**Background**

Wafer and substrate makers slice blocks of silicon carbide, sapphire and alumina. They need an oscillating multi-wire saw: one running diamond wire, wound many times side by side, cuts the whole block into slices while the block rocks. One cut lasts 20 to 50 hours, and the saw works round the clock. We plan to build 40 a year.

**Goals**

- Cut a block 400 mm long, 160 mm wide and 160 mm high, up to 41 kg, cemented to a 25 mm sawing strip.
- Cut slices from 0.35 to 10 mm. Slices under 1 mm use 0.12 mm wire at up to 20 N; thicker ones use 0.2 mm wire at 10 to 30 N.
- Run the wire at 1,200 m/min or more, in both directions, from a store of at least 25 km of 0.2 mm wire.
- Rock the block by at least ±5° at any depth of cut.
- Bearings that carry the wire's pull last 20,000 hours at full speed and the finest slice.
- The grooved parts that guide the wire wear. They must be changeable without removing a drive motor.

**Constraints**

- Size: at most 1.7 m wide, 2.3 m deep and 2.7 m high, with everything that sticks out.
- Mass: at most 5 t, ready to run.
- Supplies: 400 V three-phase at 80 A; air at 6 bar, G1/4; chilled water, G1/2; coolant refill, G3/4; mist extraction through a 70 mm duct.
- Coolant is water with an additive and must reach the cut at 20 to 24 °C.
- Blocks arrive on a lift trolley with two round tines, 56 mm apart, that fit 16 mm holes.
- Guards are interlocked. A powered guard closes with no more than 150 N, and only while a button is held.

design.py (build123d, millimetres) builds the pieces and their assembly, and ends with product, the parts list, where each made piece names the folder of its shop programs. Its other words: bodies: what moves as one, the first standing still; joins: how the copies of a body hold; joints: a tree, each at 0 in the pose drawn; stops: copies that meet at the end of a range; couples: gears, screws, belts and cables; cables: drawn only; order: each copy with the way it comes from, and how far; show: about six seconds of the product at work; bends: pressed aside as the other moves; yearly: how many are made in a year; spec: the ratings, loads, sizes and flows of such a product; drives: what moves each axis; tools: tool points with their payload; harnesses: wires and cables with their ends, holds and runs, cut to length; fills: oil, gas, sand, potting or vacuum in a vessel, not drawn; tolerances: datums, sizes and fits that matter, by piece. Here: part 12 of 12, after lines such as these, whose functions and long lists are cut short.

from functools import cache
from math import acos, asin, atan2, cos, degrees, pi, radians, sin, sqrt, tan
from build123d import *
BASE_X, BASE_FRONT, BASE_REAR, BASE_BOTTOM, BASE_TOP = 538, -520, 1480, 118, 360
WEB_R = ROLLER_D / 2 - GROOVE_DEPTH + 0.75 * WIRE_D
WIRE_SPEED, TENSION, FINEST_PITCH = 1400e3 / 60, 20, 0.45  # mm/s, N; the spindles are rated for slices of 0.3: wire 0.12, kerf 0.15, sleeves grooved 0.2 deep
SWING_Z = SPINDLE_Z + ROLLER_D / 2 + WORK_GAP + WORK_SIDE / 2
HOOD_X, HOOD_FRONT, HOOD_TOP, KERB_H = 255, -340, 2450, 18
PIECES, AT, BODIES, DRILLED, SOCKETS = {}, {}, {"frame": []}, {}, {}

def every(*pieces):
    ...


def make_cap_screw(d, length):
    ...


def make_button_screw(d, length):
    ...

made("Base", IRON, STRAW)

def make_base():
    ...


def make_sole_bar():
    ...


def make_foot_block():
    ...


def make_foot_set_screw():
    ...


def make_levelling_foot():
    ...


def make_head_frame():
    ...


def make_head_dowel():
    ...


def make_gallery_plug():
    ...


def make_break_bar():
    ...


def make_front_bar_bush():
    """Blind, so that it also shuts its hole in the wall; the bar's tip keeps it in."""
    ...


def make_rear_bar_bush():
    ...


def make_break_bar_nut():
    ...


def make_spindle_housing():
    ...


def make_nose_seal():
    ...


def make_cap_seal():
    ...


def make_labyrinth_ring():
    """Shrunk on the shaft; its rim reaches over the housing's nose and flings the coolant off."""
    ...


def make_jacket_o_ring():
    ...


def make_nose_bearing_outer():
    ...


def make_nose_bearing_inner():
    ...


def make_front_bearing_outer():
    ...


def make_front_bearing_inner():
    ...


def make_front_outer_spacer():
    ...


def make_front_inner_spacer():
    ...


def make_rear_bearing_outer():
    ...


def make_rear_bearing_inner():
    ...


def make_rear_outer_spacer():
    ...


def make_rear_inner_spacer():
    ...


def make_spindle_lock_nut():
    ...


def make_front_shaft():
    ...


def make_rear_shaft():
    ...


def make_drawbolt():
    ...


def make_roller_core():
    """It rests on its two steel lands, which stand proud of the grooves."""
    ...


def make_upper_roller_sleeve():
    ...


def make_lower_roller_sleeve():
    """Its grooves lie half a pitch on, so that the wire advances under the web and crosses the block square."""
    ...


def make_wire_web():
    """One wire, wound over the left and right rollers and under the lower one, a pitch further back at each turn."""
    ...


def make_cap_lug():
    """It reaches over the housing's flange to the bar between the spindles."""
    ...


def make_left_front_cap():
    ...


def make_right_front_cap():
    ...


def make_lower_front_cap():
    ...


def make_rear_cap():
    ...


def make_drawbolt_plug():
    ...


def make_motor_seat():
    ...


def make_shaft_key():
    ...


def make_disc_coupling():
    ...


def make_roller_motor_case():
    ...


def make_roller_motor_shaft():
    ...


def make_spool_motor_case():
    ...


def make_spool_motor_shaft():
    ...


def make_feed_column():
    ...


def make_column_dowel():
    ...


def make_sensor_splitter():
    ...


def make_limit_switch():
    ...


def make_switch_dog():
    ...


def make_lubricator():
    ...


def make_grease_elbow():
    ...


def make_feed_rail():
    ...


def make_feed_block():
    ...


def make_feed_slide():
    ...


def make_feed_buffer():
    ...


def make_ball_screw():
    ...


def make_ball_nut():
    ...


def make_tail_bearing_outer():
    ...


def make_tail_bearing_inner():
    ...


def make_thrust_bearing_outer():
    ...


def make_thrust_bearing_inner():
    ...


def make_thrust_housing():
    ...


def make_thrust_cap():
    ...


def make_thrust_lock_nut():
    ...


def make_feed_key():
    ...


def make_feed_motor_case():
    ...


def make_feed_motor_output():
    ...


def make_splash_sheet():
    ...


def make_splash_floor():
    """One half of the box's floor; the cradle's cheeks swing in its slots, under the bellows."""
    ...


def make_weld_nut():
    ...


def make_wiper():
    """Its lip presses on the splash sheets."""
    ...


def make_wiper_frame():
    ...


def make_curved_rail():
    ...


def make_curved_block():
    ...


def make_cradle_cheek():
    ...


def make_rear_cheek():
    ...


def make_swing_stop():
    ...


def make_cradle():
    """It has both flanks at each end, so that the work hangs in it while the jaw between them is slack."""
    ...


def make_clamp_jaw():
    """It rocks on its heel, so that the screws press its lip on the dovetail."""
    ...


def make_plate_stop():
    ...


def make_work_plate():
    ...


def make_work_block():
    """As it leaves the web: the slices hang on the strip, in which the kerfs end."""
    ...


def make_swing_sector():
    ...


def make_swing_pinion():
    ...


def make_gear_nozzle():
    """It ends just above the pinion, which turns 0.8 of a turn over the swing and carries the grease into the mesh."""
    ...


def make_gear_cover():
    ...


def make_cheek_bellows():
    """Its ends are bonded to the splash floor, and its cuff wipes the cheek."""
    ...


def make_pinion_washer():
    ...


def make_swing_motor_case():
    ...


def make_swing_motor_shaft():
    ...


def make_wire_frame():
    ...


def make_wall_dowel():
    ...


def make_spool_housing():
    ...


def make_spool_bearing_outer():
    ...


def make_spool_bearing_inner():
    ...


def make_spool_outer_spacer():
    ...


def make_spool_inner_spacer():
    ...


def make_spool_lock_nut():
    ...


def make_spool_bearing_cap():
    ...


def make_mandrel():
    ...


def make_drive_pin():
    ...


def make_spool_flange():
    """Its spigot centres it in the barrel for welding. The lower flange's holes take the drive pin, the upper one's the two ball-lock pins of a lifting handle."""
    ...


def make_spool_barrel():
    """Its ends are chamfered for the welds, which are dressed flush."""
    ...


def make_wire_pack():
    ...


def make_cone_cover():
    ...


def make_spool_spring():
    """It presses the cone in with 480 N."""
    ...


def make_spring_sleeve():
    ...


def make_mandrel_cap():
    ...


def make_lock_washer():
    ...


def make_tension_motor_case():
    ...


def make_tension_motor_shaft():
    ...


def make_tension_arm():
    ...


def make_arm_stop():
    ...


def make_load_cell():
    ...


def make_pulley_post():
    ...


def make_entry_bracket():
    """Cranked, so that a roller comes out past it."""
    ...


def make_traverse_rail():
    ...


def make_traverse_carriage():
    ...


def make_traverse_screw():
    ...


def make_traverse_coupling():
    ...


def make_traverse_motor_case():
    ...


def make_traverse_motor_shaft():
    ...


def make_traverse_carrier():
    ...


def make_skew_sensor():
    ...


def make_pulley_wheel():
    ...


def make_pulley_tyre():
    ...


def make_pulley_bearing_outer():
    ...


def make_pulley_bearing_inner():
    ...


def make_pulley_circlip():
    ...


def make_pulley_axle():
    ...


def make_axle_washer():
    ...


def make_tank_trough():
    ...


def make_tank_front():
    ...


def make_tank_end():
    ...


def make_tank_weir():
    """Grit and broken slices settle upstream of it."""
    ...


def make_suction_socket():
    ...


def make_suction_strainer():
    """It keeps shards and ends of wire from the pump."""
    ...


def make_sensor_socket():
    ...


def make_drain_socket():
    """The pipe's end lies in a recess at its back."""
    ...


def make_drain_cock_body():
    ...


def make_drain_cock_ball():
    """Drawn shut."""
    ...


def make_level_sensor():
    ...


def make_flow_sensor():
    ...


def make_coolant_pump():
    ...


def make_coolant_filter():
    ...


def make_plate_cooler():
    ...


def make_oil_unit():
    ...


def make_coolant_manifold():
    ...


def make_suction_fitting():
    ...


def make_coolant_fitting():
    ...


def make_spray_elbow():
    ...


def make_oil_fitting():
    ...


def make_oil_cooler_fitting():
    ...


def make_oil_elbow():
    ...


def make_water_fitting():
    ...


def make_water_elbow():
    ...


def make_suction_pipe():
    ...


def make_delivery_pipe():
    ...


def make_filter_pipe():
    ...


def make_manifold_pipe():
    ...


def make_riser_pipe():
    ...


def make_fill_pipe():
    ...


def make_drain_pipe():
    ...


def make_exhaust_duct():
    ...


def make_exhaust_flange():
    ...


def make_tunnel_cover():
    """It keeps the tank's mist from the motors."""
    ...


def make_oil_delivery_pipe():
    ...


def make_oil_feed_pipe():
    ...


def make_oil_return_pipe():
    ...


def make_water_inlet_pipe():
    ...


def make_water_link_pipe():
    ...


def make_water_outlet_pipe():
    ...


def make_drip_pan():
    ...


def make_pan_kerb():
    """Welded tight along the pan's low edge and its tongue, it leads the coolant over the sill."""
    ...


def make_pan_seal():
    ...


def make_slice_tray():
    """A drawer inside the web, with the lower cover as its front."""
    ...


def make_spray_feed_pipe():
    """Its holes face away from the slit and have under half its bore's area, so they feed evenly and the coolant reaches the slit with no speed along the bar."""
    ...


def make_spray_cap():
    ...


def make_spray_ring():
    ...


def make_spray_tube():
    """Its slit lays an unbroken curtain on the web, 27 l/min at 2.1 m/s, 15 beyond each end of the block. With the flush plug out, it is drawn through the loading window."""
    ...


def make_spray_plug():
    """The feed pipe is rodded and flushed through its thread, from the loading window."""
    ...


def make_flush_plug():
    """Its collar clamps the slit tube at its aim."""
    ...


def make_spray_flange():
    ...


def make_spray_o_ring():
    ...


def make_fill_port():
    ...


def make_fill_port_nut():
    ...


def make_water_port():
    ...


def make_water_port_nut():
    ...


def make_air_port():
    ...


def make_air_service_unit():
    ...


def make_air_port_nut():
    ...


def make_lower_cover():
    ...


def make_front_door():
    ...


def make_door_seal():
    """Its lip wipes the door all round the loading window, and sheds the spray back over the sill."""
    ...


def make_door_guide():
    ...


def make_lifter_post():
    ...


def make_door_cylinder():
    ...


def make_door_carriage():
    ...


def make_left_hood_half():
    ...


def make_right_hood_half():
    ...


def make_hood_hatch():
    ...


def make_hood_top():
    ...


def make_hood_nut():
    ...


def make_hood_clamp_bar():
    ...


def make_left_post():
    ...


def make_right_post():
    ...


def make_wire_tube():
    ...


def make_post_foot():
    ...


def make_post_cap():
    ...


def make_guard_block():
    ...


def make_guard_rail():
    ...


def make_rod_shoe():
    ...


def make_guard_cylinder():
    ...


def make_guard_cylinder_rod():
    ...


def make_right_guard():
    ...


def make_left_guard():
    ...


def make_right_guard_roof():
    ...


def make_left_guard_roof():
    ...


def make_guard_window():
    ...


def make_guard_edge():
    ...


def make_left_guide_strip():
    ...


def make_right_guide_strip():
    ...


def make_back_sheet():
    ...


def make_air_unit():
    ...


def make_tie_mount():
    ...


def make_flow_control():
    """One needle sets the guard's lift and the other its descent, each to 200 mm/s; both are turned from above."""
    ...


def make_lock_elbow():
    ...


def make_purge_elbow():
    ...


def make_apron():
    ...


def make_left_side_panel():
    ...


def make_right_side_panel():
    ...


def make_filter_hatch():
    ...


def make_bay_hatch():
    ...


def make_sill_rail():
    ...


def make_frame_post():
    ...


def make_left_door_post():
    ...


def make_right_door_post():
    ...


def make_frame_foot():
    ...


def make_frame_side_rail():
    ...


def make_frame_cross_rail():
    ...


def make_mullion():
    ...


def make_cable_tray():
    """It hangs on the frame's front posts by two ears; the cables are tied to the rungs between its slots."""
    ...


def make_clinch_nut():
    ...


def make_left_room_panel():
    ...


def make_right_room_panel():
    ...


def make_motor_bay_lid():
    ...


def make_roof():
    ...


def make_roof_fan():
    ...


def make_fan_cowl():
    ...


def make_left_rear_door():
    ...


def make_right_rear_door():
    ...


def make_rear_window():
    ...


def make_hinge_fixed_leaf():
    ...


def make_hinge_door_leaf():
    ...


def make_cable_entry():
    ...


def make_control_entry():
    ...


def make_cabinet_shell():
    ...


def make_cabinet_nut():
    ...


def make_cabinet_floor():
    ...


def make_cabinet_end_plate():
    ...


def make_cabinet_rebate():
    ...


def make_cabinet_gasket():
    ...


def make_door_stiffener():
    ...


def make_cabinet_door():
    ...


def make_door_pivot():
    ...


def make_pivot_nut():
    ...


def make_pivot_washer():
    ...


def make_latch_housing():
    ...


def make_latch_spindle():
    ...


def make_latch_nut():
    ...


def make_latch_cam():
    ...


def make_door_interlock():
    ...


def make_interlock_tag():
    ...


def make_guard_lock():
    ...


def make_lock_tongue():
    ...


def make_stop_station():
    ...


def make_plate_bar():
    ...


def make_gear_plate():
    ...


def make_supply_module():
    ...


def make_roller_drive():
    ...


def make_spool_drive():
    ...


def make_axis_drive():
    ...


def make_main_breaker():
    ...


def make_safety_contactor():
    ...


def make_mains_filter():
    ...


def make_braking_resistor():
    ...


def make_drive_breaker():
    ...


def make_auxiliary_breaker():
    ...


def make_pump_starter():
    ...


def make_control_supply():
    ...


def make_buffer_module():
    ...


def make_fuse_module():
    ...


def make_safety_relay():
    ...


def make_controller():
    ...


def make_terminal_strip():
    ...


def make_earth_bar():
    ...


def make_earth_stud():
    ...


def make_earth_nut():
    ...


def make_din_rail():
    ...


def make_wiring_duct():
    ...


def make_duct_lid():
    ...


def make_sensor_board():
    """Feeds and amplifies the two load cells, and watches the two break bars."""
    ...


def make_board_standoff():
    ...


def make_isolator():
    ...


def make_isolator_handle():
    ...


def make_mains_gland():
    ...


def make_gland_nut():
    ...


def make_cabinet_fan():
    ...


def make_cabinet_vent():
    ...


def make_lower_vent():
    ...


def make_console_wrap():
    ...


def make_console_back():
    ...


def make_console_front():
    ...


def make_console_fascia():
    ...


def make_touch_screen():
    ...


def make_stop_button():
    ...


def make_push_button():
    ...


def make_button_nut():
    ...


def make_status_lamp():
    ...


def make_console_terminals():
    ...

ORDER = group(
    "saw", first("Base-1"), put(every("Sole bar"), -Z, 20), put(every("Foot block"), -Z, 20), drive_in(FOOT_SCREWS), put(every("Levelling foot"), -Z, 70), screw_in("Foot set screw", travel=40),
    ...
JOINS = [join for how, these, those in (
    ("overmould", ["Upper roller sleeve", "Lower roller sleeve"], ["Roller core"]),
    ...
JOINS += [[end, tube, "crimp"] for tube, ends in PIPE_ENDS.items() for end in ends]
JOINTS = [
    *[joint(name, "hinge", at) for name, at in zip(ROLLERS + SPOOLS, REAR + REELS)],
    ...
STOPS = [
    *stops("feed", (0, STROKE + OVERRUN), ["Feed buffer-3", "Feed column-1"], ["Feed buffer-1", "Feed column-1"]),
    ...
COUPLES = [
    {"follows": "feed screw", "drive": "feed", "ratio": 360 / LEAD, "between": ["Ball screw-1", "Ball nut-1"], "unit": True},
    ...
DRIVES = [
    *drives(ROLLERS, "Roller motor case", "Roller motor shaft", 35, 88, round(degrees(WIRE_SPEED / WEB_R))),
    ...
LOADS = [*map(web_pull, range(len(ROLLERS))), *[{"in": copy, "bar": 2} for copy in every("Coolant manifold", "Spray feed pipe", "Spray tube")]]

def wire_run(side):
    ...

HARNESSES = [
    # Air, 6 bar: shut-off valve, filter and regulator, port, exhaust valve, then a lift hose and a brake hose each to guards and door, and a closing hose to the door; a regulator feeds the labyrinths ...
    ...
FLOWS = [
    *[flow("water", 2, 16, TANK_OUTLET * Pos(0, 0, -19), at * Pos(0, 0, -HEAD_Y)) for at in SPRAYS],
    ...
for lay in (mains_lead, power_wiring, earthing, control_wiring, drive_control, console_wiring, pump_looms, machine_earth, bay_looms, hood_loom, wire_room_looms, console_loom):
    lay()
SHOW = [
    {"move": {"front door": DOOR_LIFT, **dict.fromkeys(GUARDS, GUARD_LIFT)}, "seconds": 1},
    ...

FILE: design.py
if __name__ == "__main__":
    assembly = Compound(children=[
        AT["Base"][0] * make_base(),  # Base-1
        *[at * make_sole_bar() for at in AT["Sole bar"]],  # Sole bar
        *[at * make_foot_block() for at in AT["Foot block"]],  # Foot block
        *[at * make_levelling_foot() for at in AT["Levelling foot"]],  # Levelling foot
        *[at * make_foot_set_screw() for at in AT["Foot set screw"]],  # Foot set screw
        AT["Head frame"][0] * make_head_frame(),  # Head frame-1
        *[at * make_cap_screw(10, 40) for at in AT["Cap screw M10x40"]],  # Cap screw M10x40
        *[at * make_cap_screw(20, 70) for at in AT["Cap screw M20x70"]],  # Cap screw M20x70
        *[at * make_head_dowel() for at in AT["Head dowel"]],  # Head dowel
        *[at * make_gallery_plug() for at in AT["Gallery plug"]],  # Gallery plug
        *[at * make_break_bar() for at in AT["Break bar"]],  # Break bar
        *[at * make_front_bar_bush() for at in AT["Front bar bush"]],  # Front bar bush
        *[at * make_rear_bar_bush() for at in AT["Rear bar bush"]],  # Rear bar bush
        *[at * make_break_bar_nut() for at in AT["Break bar nut"]],  # Break bar nut
        *[at * make_spindle_housing() for at in AT["Spindle housing"]],  # Spindle housing
        *[at * make_jacket_o_ring() for at in AT["Jacket O-ring"]],  # Jacket O-ring
        *[at * make_nose_seal() for at in AT["Nose seal"]],  # Nose seal
        *[at * make_nose_bearing_outer() for at in AT["Nose bearing outer"]],  # Nose bearing outer
        *[at * make_nose_bearing_inner() for at in AT["Nose bearing inner"]],  # Nose bearing inner
        *[at * make_front_bearing_outer() for at in AT["Front bearing outer"]],  # Front bearing outer
        *[at * make_front_bearing_inner() for at in AT["Front bearing inner"]],  # Front bearing inner
        *[at * make_rear_bearing_outer() for at in AT["Rear bearing outer"]],  # Rear bearing outer
        *[at * make_rear_bearing_inner() for at in AT["Rear bearing inner"]],  # Rear bearing inner
        *[at * make_front_outer_spacer() for at in AT["Front outer spacer"]],  # Front outer spacer
        *[at * make_front_inner_spacer() for at in AT["Front inner spacer"]],  # Front inner spacer
        *[at * make_rear_outer_spacer() for at in AT["Rear outer spacer"]],  # Rear outer spacer
        *[at * make_rear_inner_spacer() for at in AT["Rear inner spacer"]],  # Rear inner spacer
        *[at * make_spindle_lock_nut() for at in AT["Spindle lock nut"]],  # Spindle lock nut
        *[at * make_front_shaft() for at in AT["Front shaft"]],  # Front shaft
        *[at * make_rear_shaft() for at in AT["Rear shaft"]],  # Rear shaft
        *[at * make_labyrinth_ring() for at in AT["Labyrinth ring"]],  # Labyrinth ring
        *[at * make_drawbolt() for at in AT["Drawbolt"]],  # Drawbolt
        *[at * make_roller_core() for at in AT["Roller core"]],  # Roller core
        *[at * make_upper_roller_sleeve() for at in AT["Upper roller sleeve"]],  # Upper roller sleeve
        AT["Lower roller sleeve"][0] * make_lower_roller_sleeve(),  # Lower roller sleeve-1
        AT["Wire web"][0] * make_wire_web(),  # Wire web-1
        AT["Left front cap"][0] * make_left_front_cap(),  # Left front cap-1
        AT["Right front cap"][0] * make_right_front_cap(),  # Right front cap-1
        AT["Lower front cap"][0] * make_lower_front_cap(),  # Lower front cap-1
        *[at * make_cap_lug() for at in AT["Cap lug"]],  # Cap lug
        *[at * make_rear_cap() for at in AT["Rear cap"]],  # Rear cap
        *[at * make_cap_seal() for at in AT["Cap seal"]],  # Cap seal
        *[at * make_drawbolt_plug() for at in AT["Drawbolt plug"]],  # Drawbolt plug
        *[at * make_cap_screw(8, 25) for at in AT["Cap screw M8x25"]],  # Cap screw M8x25
        *[at * make_cap_screw(6, 16) for at in AT["Cap screw M6x16"]],  # Cap screw M6x16
        *[at * make_cap_screw(4, 30) for at in AT["Cap screw M4x30"]],  # Cap screw M4x30
        *[at * make_motor_seat() for at in AT["Motor seat"]],  # Motor seat
        *[at * make_shaft_key() for at in AT["Shaft key"]],  # Shaft key
        *[at * make_disc_coupling() for at in AT["Disc coupling"]],  # Disc coupling
        *[at * make_roller_motor_case() for at in AT["Roller motor case"]],  # Roller motor case
        *[at * make_roller_motor_shaft() for at in AT["Roller motor shaft"]],  # Roller motor shaft
        *[at * make_spool_motor_case() for at in AT["Spool motor case"]],  # Spool motor case
        *[at * make_spool_motor_shaft() for at in AT["Spool motor shaft"]],  # Spool motor shaft
        *[at * make_cap_screw(12, 55) for at in AT["Cap screw M12x55"]],  # Cap screw M12x55
        *[at * make_cap_screw(12, 40) for at in AT["Cap screw M12x40"]],  # Cap screw M12x40
        AT["Feed column"][0] * make_feed_column(),  # Feed column-1
        *[at * make_feed_rail() for at in AT["Feed rail"]],  # Feed rail
        *[at * make_feed_block() for at in AT["Feed block"]],  # Feed block
        AT["Feed slide"][0] * make_feed_slide(),  # Feed slide-1
        *[at * make_feed_buffer() for at in AT["Feed buffer"]],  # Feed buffer
        AT["Ball screw"][0] * make_ball_screw(),  # Ball screw-1
        AT["Ball nut"][0] * make_ball_nut(),  # Ball nut-1
        AT["Tail bearing outer"][0] * make_tail_bearing_outer(),  # Tail bearing outer-1
        AT["Tail bearing inner"][0] * make_tail_bearing_inner(),  # Tail bearing inner-1
        AT["Thrust housing"][0] * make_thrust_housing(),  # Thrust housing-1
        *[at * make_thrust_bearing_outer() for at in AT["Thrust bearing outer"]],  # Thrust bearing outer
        *[at * make_thrust_bearing_inner() for at in AT["Thrust bearing inner"]],  # Thrust bearing inner
        AT["Thrust cap"][0] * make_thrust_cap(),  # Thrust cap-1
        AT["Thrust lock nut"][0] * make_thrust_lock_nut(),  # Thrust lock nut-1
        AT["Feed key"][0] * make_feed_key(),  # Feed key-1
        AT["Feed motor case"][0] * make_feed_motor_case(),  # Feed motor case-1
        AT["Feed motor output"][0] * make_feed_motor_output(),  # Feed motor output-1
        *[at * make_splash_sheet() for at in AT["Splash sheet"]],  # Splash sheet
        AT["Wiper"][0] * make_wiper(),  # Wiper-1
        AT["Wiper frame"][0] * make_wiper_frame(),  # Wiper frame-1
        *[at * make_splash_floor() for at in AT["Splash floor"]],  # Splash floor
        *[at * make_column_dowel() for at in AT["Column dowel"]],  # Column dowel
        *[at * make_limit_switch() for at in AT["Limit switch"]],  # Limit switch
        AT["Switch dog"][0] * make_switch_dog(),  # Switch dog-1
        AT["Lubricator"][0] * make_lubricator(),  # Lubricator-1
        *[at * make_grease_elbow() for at in AT["Grease elbow"]],  # Grease elbow
        AT["Sensor splitter"][0] * make_sensor_splitter(),  # Sensor splitter-1
        *[at * make_cap_screw(5, 25) for at in AT["Cap screw M5x25"]],  # Cap screw M5x25
        *[at * make_button_screw(5, 10) for at in AT["Button screw M5x10"]],  # Button screw M5x10
        *[at * make_weld_nut() for at in AT["Weld nut"]],  # Weld nut
        *[at * make_cap_screw(8, 30) for at in AT["Cap screw M8x30"]],  # Cap screw M8x30
        *[at * make_cap_screw(8, 50) for at in AT["Cap screw M8x50"]],  # Cap screw M8x50
        *[at * make_cap_screw(5, 16) for at in AT["Cap screw M5x16"]],  # Cap screw M5x16
        *[at * make_button_screw(5, 12) for at in AT["Button screw M5x12"]],  # Button screw M5x12
        AT["Swing stop"][0] * make_swing_stop(),  # Swing stop-1
        *[at * make_curved_rail() for at in AT["Curved rail"]],  # Curved rail
        *[at * make_curved_block() for at in AT["Curved block"]],  # Curved block
        AT["Cradle cheek"][0] * make_cradle_cheek(),  # Cradle cheek-1
        AT["Rear cheek"][0] * make_rear_cheek(),  # Rear cheek-1
        AT["Cradle"][0] * make_cradle(),  # Cradle-1
        AT["Clamp jaw"][0] * make_clamp_jaw(),  # Clamp jaw-1
        *[at * make_plate_stop() for at in AT["Plate stop"]],  # Plate stop
        AT["Work plate"][0] * make_work_plate(),  # Work plate-1
        AT["Work block"][0] * make_work_block(),  # Work block-1
        AT["Swing sector"][0] * make_swing_sector(),  # Swing sector-1
        AT["Swing pinion"][0] * make_swing_pinion(),  # Swing pinion-1
        AT["Pinion washer"][0] * make_pinion_washer(),  # Pinion washer-1
        AT["Swing motor case"][0] * make_swing_motor_case(),  # Swing motor case-1
        AT["Swing motor shaft"][0] * make_swing_motor_shaft(),  # Swing motor shaft-1
        AT["Gear nozzle"][0] * make_gear_nozzle(),  # Gear nozzle-1
        AT["Gear cover"][0] * make_gear_cover(),  # Gear cover-1
        *[at * make_cheek_bellows() for at in AT["Cheek bellows"]],  # Cheek bellows
        *[at * make_cap_screw(4, 16) for at in AT["Cap screw M4x16"]],  # Cap screw M4x16
        *[at * make_cap_screw(10, 25) for at in AT["Cap screw M10x25"]],  # Cap screw M10x25
        *[at * make_cap_screw(6, 25) for at in AT["Cap screw M6x25"]],  # Cap screw M6x25
        *[at * make_cap_screw(6, 30) for at in AT["Cap screw M6x30"]],  # Cap screw M6x30
        AT["Wire frame"][0] * make_wire_frame(),  # Wire frame-1
        *[at * make_spool_housing() for at in AT["Spool housing"]],  # Spool housing
        *[at * make_spool_bearing_outer() for at in AT["Spool bearing outer"]],  # Spool bearing outer
        *[at * make_spool_bearing_inner() for at in AT["Spool bearing inner"]],  # Spool bearing inner
        *[at * make_spool_outer_spacer() for at in AT["Spool outer spacer"]],  # Spool outer spacer
        *[at * make_spool_inner_spacer() for at in AT["Spool inner spacer"]],  # Spool inner spacer
        *[at * make_spool_lock_nut() for at in AT["Spool lock nut"]],  # Spool lock nut
        *[at * make_spool_bearing_cap() for at in AT["Spool bearing cap"]],  # Spool bearing cap
        *[at * make_mandrel() for at in AT["Mandrel"]],  # Mandrel
        *[at * make_drive_pin() for at in AT["Drive pin"]],  # Drive pin
        *[at * make_spool_flange() for at in AT["Spool flange"]],  # Spool flange
        *[at * make_spool_barrel() for at in AT["Spool barrel"]],  # Spool barrel
        *[at * make_wire_pack() for at in AT["Wire pack"]],  # Wire pack
        *[at * make_cone_cover() for at in AT["Cone cover"]],  # Cone cover
        *[at * make_spool_spring() for at in AT["Spool spring"]],  # Spool spring
        *[at * make_spring_sleeve() for at in AT["Spring sleeve"]],  # Spring sleeve
        *[at * make_mandrel_cap() for at in AT["Mandrel cap"]],  # Mandrel cap
        *[at * make_lock_washer() for at in AT["Lock washer"]],  # Lock washer
        *[at * make_cap_screw(16, 55) for at in AT["Cap screw M16x55"]],  # Cap screw M16x55
        *[at * make_wall_dowel() for at in AT["Wall dowel"]],  # Wall dowel
        *[at * make_cap_screw(8, 20) for at in AT["Cap screw M8x20"]],  # Cap screw M8x20
        *[at * make_cap_screw(8, 16) for at in AT["Cap screw M8x16"]],  # Cap screw M8x16
        *[at * make_tension_motor_case() for at in AT["Tension motor case"]],  # Tension motor case
        *[at * make_tension_motor_shaft() for at in AT["Tension motor shaft"]],  # Tension motor shaft
        *[at * make_tension_arm() for at in AT["Tension arm"]],  # Tension arm
        *[at * make_arm_stop() for at in AT["Arm stop"]],  # Arm stop
        *[at * make_load_cell() for at in AT["Load cell"]],  # Load cell
        *[at * make_pulley_post() for at in AT["Pulley post"]],  # Pulley post
        *[at * make_entry_bracket() for at in AT["Entry bracket"]],  # Entry bracket
        *[at * make_traverse_rail() for at in AT["Traverse rail"]],  # Traverse rail
        *[at * make_traverse_carriage() for at in AT["Traverse carriage"]],  # Traverse carriage
        *[at * make_traverse_screw() for at in AT["Traverse screw"]],  # Traverse screw
        *[at * make_traverse_coupling() for at in AT["Traverse coupling"]],  # Traverse coupling
        *[at * make_traverse_motor_case() for at in AT["Traverse motor case"]],  # Traverse motor case
        *[at * make_traverse_motor_shaft() for at in AT["Traverse motor shaft"]],  # Traverse motor shaft
        *[at * make_traverse_carrier() for at in AT["Traverse carrier"]],  # Traverse carrier
        *[at * make_skew_sensor() for at in AT["Skew sensor"]],  # Skew sensor
        *[at * make_pulley_wheel() for at in AT["Pulley wheel"]],  # Pulley wheel
        *[at * make_pulley_tyre() for at in AT["Pulley tyre"]],  # Pulley tyre
        *[at * make_pulley_bearing_outer() for at in AT["Pulley bearing outer"]],  # Pulley bearing outer
        *[at * make_pulley_bearing_inner() for at in AT["Pulley bearing inner"]],  # Pulley bearing inner
        *[at * make_pulley_circlip() for at in AT["Pulley circlip"]],  # Pulley circlip
        *[at * make_pulley_axle() for at in AT["Pulley axle"]],  # Pulley axle
        *[at * make_axle_washer() for at in AT["Axle washer"]],  # Axle washer
        *[at * make_cap_screw(6, 35) for at in AT["Cap screw M6x35"]],  # Cap screw M6x35
        *[at * make_cap_screw(4, 25) for at in AT["Cap screw M4x25"]],  # Cap screw M4x25
        *[at * make_cap_screw(3, 16) for at in AT["Cap screw M3x16"]],  # Cap screw M3x16
        AT["Tank trough"][0] * make_tank_trough(),  # Tank trough-1
        AT["Tank front"][0] * make_tank_front(),  # Tank front-1
        AT["Tank end"][0] * make_tank_end(),  # Tank end-1
        AT["Tank weir"][0] * make_tank_weir(),  # Tank weir-1
        AT["Suction socket"][0] * make_suction_socket(),  # Suction socket-1
        AT["Suction strainer"][0] * make_suction_strainer(),  # Suction strainer-1
        AT["Sensor socket"][0] * make_sensor_socket(),  # Sensor socket-1
        AT["Drain socket"][0] * make_drain_socket(),  # Drain socket-1
        AT["Drain cock body"][0] * make_drain_cock_body(),  # Drain cock body-1
        AT["Drain cock ball"][0] * make_drain_cock_ball(),  # Drain cock ball-1
        AT["Level sensor"][0] * make_level_sensor(),  # Level sensor-1
        AT["Coolant pump"][0] * make_coolant_pump(),  # Coolant pump-1
        AT["Coolant filter"][0] * make_coolant_filter(),  # Coolant filter-1
        *[at * make_plate_cooler() for at in AT["Plate cooler"]],  # Plate cooler
        AT["Oil unit"][0] * make_oil_unit(),  # Oil unit-1
        AT["Air unit"][0] * make_air_unit(),  # Air unit-1
        AT["Coolant manifold"][0] * make_coolant_manifold(),  # Coolant manifold-1
        AT["Flow sensor"][0] * make_flow_sensor(),  # Flow sensor-1
        *[at * make_drip_pan() for at in AT["Drip pan"]],  # Drip pan
        *[at * make_pan_kerb() for at in AT["Pan kerb"]],  # Pan kerb
        *[at * make_pan_seal() for at in AT["Pan seal"]],  # Pan seal
        AT["Tunnel cover"][0] * make_tunnel_cover(),  # Tunnel cover-1
        AT["Slice tray"][0] * make_slice_tray(),  # Slice tray-1
        *[at * make_spray_tube() for at in AT["Spray tube"]],  # Spray tube
        *[at * make_spray_feed_pipe() for at in AT["Spray feed pipe"]],  # Spray feed pipe
        *[at * make_spray_cap() for at in AT["Spray cap"]],  # Spray cap
        *[at * make_spray_ring() for at in AT["Spray ring"]],  # Spray ring
        *[at * make_spray_plug() for at in AT["Spray plug"]],  # Spray plug
        *[at * make_flush_plug() for at in AT["Flush plug"]],  # Flush plug
        *[at * make_spray_flange() for at in AT["Spray flange"]],  # Spray flange
        *[at * make_spray_o_ring() for at in AT["Spray O-ring"]],  # Spray O-ring
        AT["Fill port"][0] * make_fill_port(),  # Fill port-1
        AT["Fill port nut"][0] * make_fill_port_nut(),  # Fill port nut-1
        *[at * make_water_port() for at in AT["Water port"]],  # Water port
        *[at * make_water_port_nut() for at in AT["Water port nut"]],  # Water port nut
        AT["Air port"][0] * make_air_port(),  # Air port-1
        AT["Air service unit"][0] * make_air_service_unit(),  # Air service unit-1
        AT["Air port nut"][0] * make_air_port_nut(),  # Air port nut-1
        *[at * make_suction_fitting() for at in AT["Suction fitting"]],  # Suction fitting
        *[at * make_coolant_fitting() for at in AT["Coolant fitting"]],  # Coolant fitting
        *[at * make_spray_elbow() for at in AT["Spray elbow"]],  # Spray elbow
        AT["Suction pipe"][0] * make_suction_pipe(),  # Suction pipe-1
        AT["Delivery pipe"][0] * make_delivery_pipe(),  # Delivery pipe-1
        AT["Filter pipe"][0] * make_filter_pipe(),  # Filter pipe-1
        AT["Manifold pipe"][0] * make_manifold_pipe(),  # Manifold pipe-1
        *[at * make_riser_pipe() for at in AT["Riser pipe"]],  # Riser pipe
        AT["Fill pipe"][0] * make_fill_pipe(),  # Fill pipe-1
        AT["Drain pipe"][0] * make_drain_pipe(),  # Drain pipe-1
        AT["Exhaust duct"][0] * make_exhaust_duct(),  # Exhaust duct-1
        AT["Exhaust flange"][0] * make_exhaust_flange(),  # Exhaust flange-1
        *[at * make_oil_fitting() for at in AT["Oil fitting"]],  # Oil fitting
        *[at * make_oil_cooler_fitting() for at in AT["Oil cooler fitting"]],  # Oil cooler fitting
        AT["Oil elbow"][0] * make_oil_elbow(),  # Oil elbow-1
        AT["Oil delivery pipe"][0] * make_oil_delivery_pipe(),  # Oil delivery pipe-1
        AT["Oil feed pipe"][0] * make_oil_feed_pipe(),  # Oil feed pipe-1
        AT["Oil return pipe"][0] * make_oil_return_pipe(),  # Oil return pipe-1
        *[at * make_water_fitting() for at in AT["Water fitting"]],  # Water fitting
        *[at * make_water_elbow() for at in AT["Water elbow"]],  # Water elbow
        AT["Water inlet pipe"][0] * make_water_inlet_pipe(),  # Water inlet pipe-1
        AT["Water link pipe"][0] * make_water_link_pipe(),  # Water link pipe-1
        AT["Water outlet pipe"][0] * make_water_outlet_pipe(),  # Water outlet pipe-1
        *[at * make_cap_screw(8, 90) for at in AT["Cap screw M8x90"]],  # Cap screw M8x90
        AT["Lower cover"][0] * make_lower_cover(),  # Lower cover-1
        AT["Door seal"][0] * make_door_seal(),  # Door seal-1
        *[at * make_button_screw(5, 16) for at in AT["Button screw M5x16"]],  # Button screw M5x16
        AT["Front door"][0] * make_front_door(),  # Front door-1
        *[at * make_door_guide() for at in AT["Door guide"]],  # Door guide
        AT["Lifter post"][0] * make_lifter_post(),  # Lifter post-1
        AT["Door cylinder"][0] * make_door_cylinder(),  # Door cylinder-1
        AT["Door carriage"][0] * make_door_carriage(),  # Door carriage-1
        AT["Left hood half"][0] * make_left_hood_half(),  # Left hood half-1
        AT["Right hood half"][0] * make_right_hood_half(),  # Right hood half-1
        AT["Hood hatch"][0] * make_hood_hatch(),  # Hood hatch-1
        AT["Hood top"][0] * make_hood_top(),  # Hood top-1
        AT["Hood nut"][0] * make_hood_nut(),  # Hood nut-1
        *[at * make_hood_clamp_bar() for at in AT["Hood clamp bar"]],  # Hood clamp bar
        *[at * make_cap_screw(5, 30) for at in AT["Cap screw M5x30"]],  # Cap screw M5x30
        *[at * make_button_screw(4, 10) for at in AT["Button screw M4x10"]],  # Button screw M4x10
        AT["Left post"][0] * make_left_post(),  # Left post-1
        AT["Right post"][0] * make_right_post(),  # Right post-1
        *[at * make_wire_tube() for at in AT["Wire tube"]],  # Wire tube
        *[at * make_post_foot() for at in AT["Post foot"]],  # Post foot
        *[at * make_post_cap() for at in AT["Post cap"]],  # Post cap
        *[at * make_guard_block() for at in AT["Guard block"]],  # Guard block
        *[at * make_guard_rail() for at in AT["Guard rail"]],  # Guard rail
        *[at * make_rod_shoe() for at in AT["Rod shoe"]],  # Rod shoe
        *[at * make_guard_cylinder() for at in AT["Guard cylinder"]],  # Guard cylinder
        *[at * make_guard_cylinder_rod() for at in AT["Guard cylinder rod"]],  # Guard cylinder rod
        AT["Left guard"][0] * make_left_guard(),  # Left guard-1
        AT["Right guard"][0] * make_right_guard(),  # Right guard-1
        AT["Left guard roof"][0] * make_left_guard_roof(),  # Left guard roof-1
        AT["Right guard roof"][0] * make_right_guard_roof(),  # Right guard roof-1
        *[at * make_guard_window() for at in AT["Guard window"]],  # Guard window
        *[at * make_guard_edge() for at in AT["Guard edge"]],  # Guard edge
        AT["Left guide strip"][0] * make_left_guide_strip(),  # Left guide strip-1
        AT["Right guide strip"][0] * make_right_guide_strip(),  # Right guide strip-1
        *[at * make_back_sheet() for at in AT["Back sheet"]],  # Back sheet
        *[at * make_button_screw(4, 8) for at in AT["Button screw M4x8"]],  # Button screw M4x8
        *[at * make_cap_screw(8, 12) for at in AT["Cap screw M8x12"]],  # Cap screw M8x12
        *[at * make_cap_screw(6, 12) for at in AT["Cap screw M6x12"]],  # Cap screw M6x12
        *[at * make_cap_screw(6, 20) for at in AT["Cap screw M6x20"]],  # Cap screw M6x20
        *[at * make_tie_mount() for at in AT["Tie mount"]],  # Tie mount
        *[at * make_flow_control() for at in AT["Flow control"]],  # Flow control
        *[at * make_lock_elbow() for at in AT["Lock elbow"]],  # Lock elbow
        AT["Purge elbow"][0] * make_purge_elbow(),  # Purge elbow-1
        AT["Apron"][0] * make_apron(),  # Apron-1
        AT["Left side panel"][0] * make_left_side_panel(),  # Left side panel-1
        AT["Right side panel"][0] * make_right_side_panel(),  # Right side panel-1
        AT["Filter hatch"][0] * make_filter_hatch(),  # Filter hatch-1
        AT["Bay hatch"][0] * make_bay_hatch(),  # Bay hatch-1
        *[at * make_sill_rail() for at in AT["Sill rail"]],  # Sill rail
        *[at * make_frame_post() for at in AT["Frame post"]],  # Frame post
        AT["Left door post"][0] * make_left_door_post(),  # Left door post-1
        AT["Right door post"][0] * make_right_door_post(),  # Right door post-1
        *[at * make_frame_foot() for at in AT["Frame foot"]],  # Frame foot
        *[at * make_frame_side_rail() for at in AT["Frame side rail"]],  # Frame side rail
        *[at * make_frame_cross_rail() for at in AT["Frame cross rail"]],  # Frame cross rail
        AT["Mullion"][0] * make_mullion(),  # Mullion-1
        AT["Cable tray"][0] * make_cable_tray(),  # Cable tray-1
        AT["Left room panel"][0] * make_left_room_panel(),  # Left room panel-1
        AT["Right room panel"][0] * make_right_room_panel(),  # Right room panel-1
        AT["Motor bay lid"][0] * make_motor_bay_lid(),  # Motor bay lid-1
        AT["Roof"][0] * make_roof(),  # Roof-1
        *[at * make_roof_fan() for at in AT["Roof fan"]],  # Roof fan
        AT["Fan cowl"][0] * make_fan_cowl(),  # Fan cowl-1
        AT["Left rear door"][0] * make_left_rear_door(),  # Left rear door-1
        AT["Right rear door"][0] * make_right_rear_door(),  # Right rear door-1
        *[at * make_rear_window() for at in AT["Rear window"]],  # Rear window
        *[at * make_hinge_fixed_leaf() for at in AT["Hinge fixed leaf"]],  # Hinge fixed leaf
        *[at * make_hinge_door_leaf() for at in AT["Hinge door leaf"]],  # Hinge door leaf
        *[at * make_clinch_nut() for at in AT["Clinch nut"]],  # Clinch nut
        *[at * make_cap_screw(12, 30) for at in AT["Cap screw M12x30"]],  # Cap screw M12x30
        AT["Cabinet shell"][0] * make_cabinet_shell(),  # Cabinet shell-1
        AT["Cabinet floor"][0] * make_cabinet_floor(),  # Cabinet floor-1
        AT["Cabinet end plate"][0] * make_cabinet_end_plate(),  # Cabinet end plate-1
        AT["Cabinet rebate"][0] * make_cabinet_rebate(),  # Cabinet rebate-1
        AT["Cabinet gasket"][0] * make_cabinet_gasket(),  # Cabinet gasket-1
        AT["Cabinet door"][0] * make_cabinet_door(),  # Cabinet door-1
        AT["Door stiffener"][0] * make_door_stiffener(),  # Door stiffener-1
        *[at * make_door_pivot() for at in AT["Door pivot"]],  # Door pivot
        *[at * make_pivot_nut() for at in AT["Pivot nut"]],  # Pivot nut
        AT["Pivot washer"][0] * make_pivot_washer(),  # Pivot washer-1
        *[at * make_latch_housing() for at in AT["Latch housing"]],  # Latch housing
        *[at * make_latch_spindle() for at in AT["Latch spindle"]],  # Latch spindle
        *[at * make_latch_nut() for at in AT["Latch nut"]],  # Latch nut
        *[at * make_latch_cam() for at in AT["Latch cam"]],  # Latch cam
        *[at * make_door_interlock() for at in AT["Door interlock"]],  # Door interlock
        *[at * make_interlock_tag() for at in AT["Interlock tag"]],  # Interlock tag
        *[at * make_guard_lock() for at in AT["Guard lock"]],  # Guard lock
        *[at * make_lock_tongue() for at in AT["Lock tongue"]],  # Lock tongue
        *[at * make_stop_station() for at in AT["Stop station"]],  # Stop station
        *[at * make_cap_screw(5, 40) for at in AT["Cap screw M5x40"]],  # Cap screw M5x40
        *[at * make_plate_bar() for at in AT["Plate bar"]],  # Plate bar
        AT["Gear plate"][0] * make_gear_plate(),  # Gear plate-1
        AT["Supply module"][0] * make_supply_module(),  # Supply module-1
        *[at * make_roller_drive() for at in AT["Roller drive"]],  # Roller drive
        AT["Spool drive"][0] * make_spool_drive(),  # Spool drive-1
        *[at * make_axis_drive() for at in AT["Axis drive"]],  # Axis drive
        AT["Main breaker"][0] * make_main_breaker(),  # Main breaker-1
        *[at * make_safety_contactor() for at in AT["Safety contactor"]],  # Safety contactor
        AT["Mains filter"][0] * make_mains_filter(),  # Mains filter-1
        AT["Braking resistor"][0] * make_braking_resistor(),  # Braking resistor-1
        AT["Drive breaker"][0] * make_drive_breaker(),  # Drive breaker-1
        AT["Earth bar"][0] * make_earth_bar(),  # Earth bar-1
        AT["Buffer module"][0] * make_buffer_module(),  # Buffer module-1
        *[at * make_din_rail() for at in AT["DIN rail"]],  # DIN rail
        AT["Auxiliary breaker"][0] * make_auxiliary_breaker(),  # Auxiliary breaker-1
        *[at * make_pump_starter() for at in AT["Pump starter"]],  # Pump starter
        AT["Control supply"][0] * make_control_supply(),  # Control supply-1
        AT["Fuse module"][0] * make_fuse_module(),  # Fuse module-1
        AT["Safety relay"][0] * make_safety_relay(),  # Safety relay-1
        AT["Controller"][0] * make_controller(),  # Controller-1
        AT["Terminal strip"][0] * make_terminal_strip(),  # Terminal strip-1
        *[at * make_wiring_duct() for at in AT["Wiring duct"]],  # Wiring duct
        *[at * make_duct_lid() for at in AT["Duct lid"]],  # Duct lid
        AT["Sensor board"][0] * make_sensor_board(),  # Sensor board-1
        *[at * make_button_screw(3, 6) for at in AT["Button screw M3x6"]],  # Button screw M3x6
        *[at * make_board_standoff() for at in AT["Board standoff"]],  # Board standoff
        AT["Isolator"][0] * make_isolator(),  # Isolator-1
        AT["Isolator handle"][0] * make_isolator_handle(),  # Isolator handle-1
        AT["Mains gland"][0] * make_mains_gland(),  # Mains gland-1
        AT["Gland nut"][0] * make_gland_nut(),  # Gland nut-1
        *[at * make_cabinet_fan() for at in AT["Cabinet fan"]],  # Cabinet fan
        AT["Cabinet vent"][0] * make_cabinet_vent(),  # Cabinet vent-1
        AT["Lower vent"][0] * make_lower_vent(),  # Lower vent-1
        *[at * make_earth_stud() for at in AT["Earth stud"]],  # Earth stud
        *[at * make_earth_nut() for at in AT["Earth nut"]],  # Earth nut
        AT["Cable entry"][0] * make_cable_entry(),  # Cable entry-1
        AT["Control entry"][0] * make_control_entry(),  # Control entry-1
        *[at * make_cap_screw(10, 20) for at in AT["Cap screw M10x20"]],  # Cap screw M10x20
        *[at * make_cabinet_nut() for at in AT["Cabinet nut"]],  # Cabinet nut
        AT["Console wrap"][0] * make_console_wrap(),  # Console wrap-1
        AT["Console front"][0] * make_console_front(),  # Console front-1
        AT["Console back"][0] * make_console_back(),  # Console back-1
        AT["Console fascia"][0] * make_console_fascia(),  # Console fascia-1
        AT["Touch screen"][0] * make_touch_screen(),  # Touch screen-1
        AT["Stop button"][0] * make_stop_button(),  # Stop button-1
        *[at * make_push_button() for at in AT["Push button"]],  # Push button
        *[at * make_button_nut() for at in AT["Button nut"]],  # Button nut
        AT["Status lamp"][0] * make_status_lamp(),  # Status lamp-1
        AT["Console terminals"][0] * make_console_terminals(),  # Console terminals-1
    ])

product = {
    "name": "Oscillating multi-wire saw",
    "yearly": 40,
    "pieces": PIECES,
    "bodies": BODIES,
    "joins": JOINS,
    # The bare castings are bolted up and aligned; each dowel hole is then drilled and reamed H7 through both, and the four are numbered and stay a set
    "tolerances": {"together": [["Base", "Head frame"], ["Base", "Wire frame"], ["Head frame", "Feed column"]]},
    "joints": JOINTS,
    "stops": STOPS,
    "couples": COUPLES,
    "bends": [["Wiper-1", sheet] for sheet in every("Splash sheet")] + [["Door seal-1", "Front door-1"], ["Cheek bellows-1", "Cradle cheek-1"], ["Cheek bellows-2", "Rear cheek-1"]],
    "drives": DRIVES,
    "tools": [{"on": "Work plate-1", "at": [0, 0, SWING_Z], "payload_kg": 41}],  # a sapphire block of the largest size
    "fills": [{"in": "Tank trough-1", "of": "water", "litres": 90}],
    # Mains, 400 V three-phase, 80 A: gland, isolator, main breaker, two safety contactors in series, filter and reactor, supply module (Mains lead, Power)
    # DC link, 600 V, 60 A, from the supply module: three roller drives (24 A each), the double spool drive (2 x 12 A), and through a breaker of 16 A
    # six axis drives for swing, feed, two tension arms and two traverses
    # Each motor has one cable for power, encoder and brake, named after it (Left roller motor, Feed motor and so on)
    # 400 V, 10 A, ahead of the contactors: two starters (Oil pump, Coolant pump) and the control supply
    # 24 V, 20 A, from the control supply through the buffer module and eight fuses: controller, safety relay, drives, sensor board, console, three cabinet fans (Control, Drive control)
    # If the mains fail, the supply module reports it by the bus and the buffer holds the 24 V for 6 s at 17 A. Rollers and spools ramp down together in 3 s; their 25 kJ
    # keep up the DC link for arms and traverses, and the braking resistor takes the rest
    # Controller: level, flow and oil flow (Bay); limit switches and lubricator (Hood); skew sensors and roof fans (Wire room); screen, buttons and lamps (Console)
    # Sensor board: two load cells (Wire room) and two break bars (Bay)
    # Safety relay, in: three stop buttons, two enabling buttons and keys (Console, Hood, Control), three interlocks (Valves, Hood), two guard locks (Rear doors)
    # Safety relay, out: both contactors, torque off, both pump starters (Control), every air valve (Valves), the locks' solenoids, and safe speed and standstill by the bus
    # A stop button stops the pumps and dumps the air, so that guards and door lock where they are; the drives ramp down, the brakes of spools and arms close on the
    # taut wire, and after 3 s torque and contactors drop
    # Doors and guards are released only at standstill. The drives then keep the wire's tension, and turn only with key and enabling button, at 10 m/min, for winding the web
    # The guards and the front door close only while the start button or an enabling button is held
    "cables": [wire_run(0), wire_run(1)],
    "harnesses": HARNESSES,
    "order": ORDER,
    "show": SHOW,

    "spec": {
        "size": [None, BASE_REAR - BASE_FRONT, HOOD_TOP],
        "grams": 4000e3,
        "volts": 400,
        "watts": 50000,
        "bar": 6,
        "rpm": round(60 * WIRE_SPEED / (2 * pi * WEB_R)),
        "range_c": [20, 24],
        "meets": ["water"],
        "wetted": every("Head frame", "Roller core", "Labyrinth ring", "Tank trough", "Tank front", "Tank end", "Tank weir", "Drain pipe", "Coolant manifold", "Spray tube", "Drip pan", "Slice tray",
                        "Spray feed pipe", "Upper roller sleeve", "Lower roller sleeve", "Cradle", "Work plate"),
        "mates": [["Fill port-1", "G3/4"], ["Water port-1", "G1/2"], ["Water port-2", "G1/2"], ["Air service unit-1", "G1/4"]],  # ISO 228, female
        "loads": LOADS,
        "flows": FLOWS,
    },
}
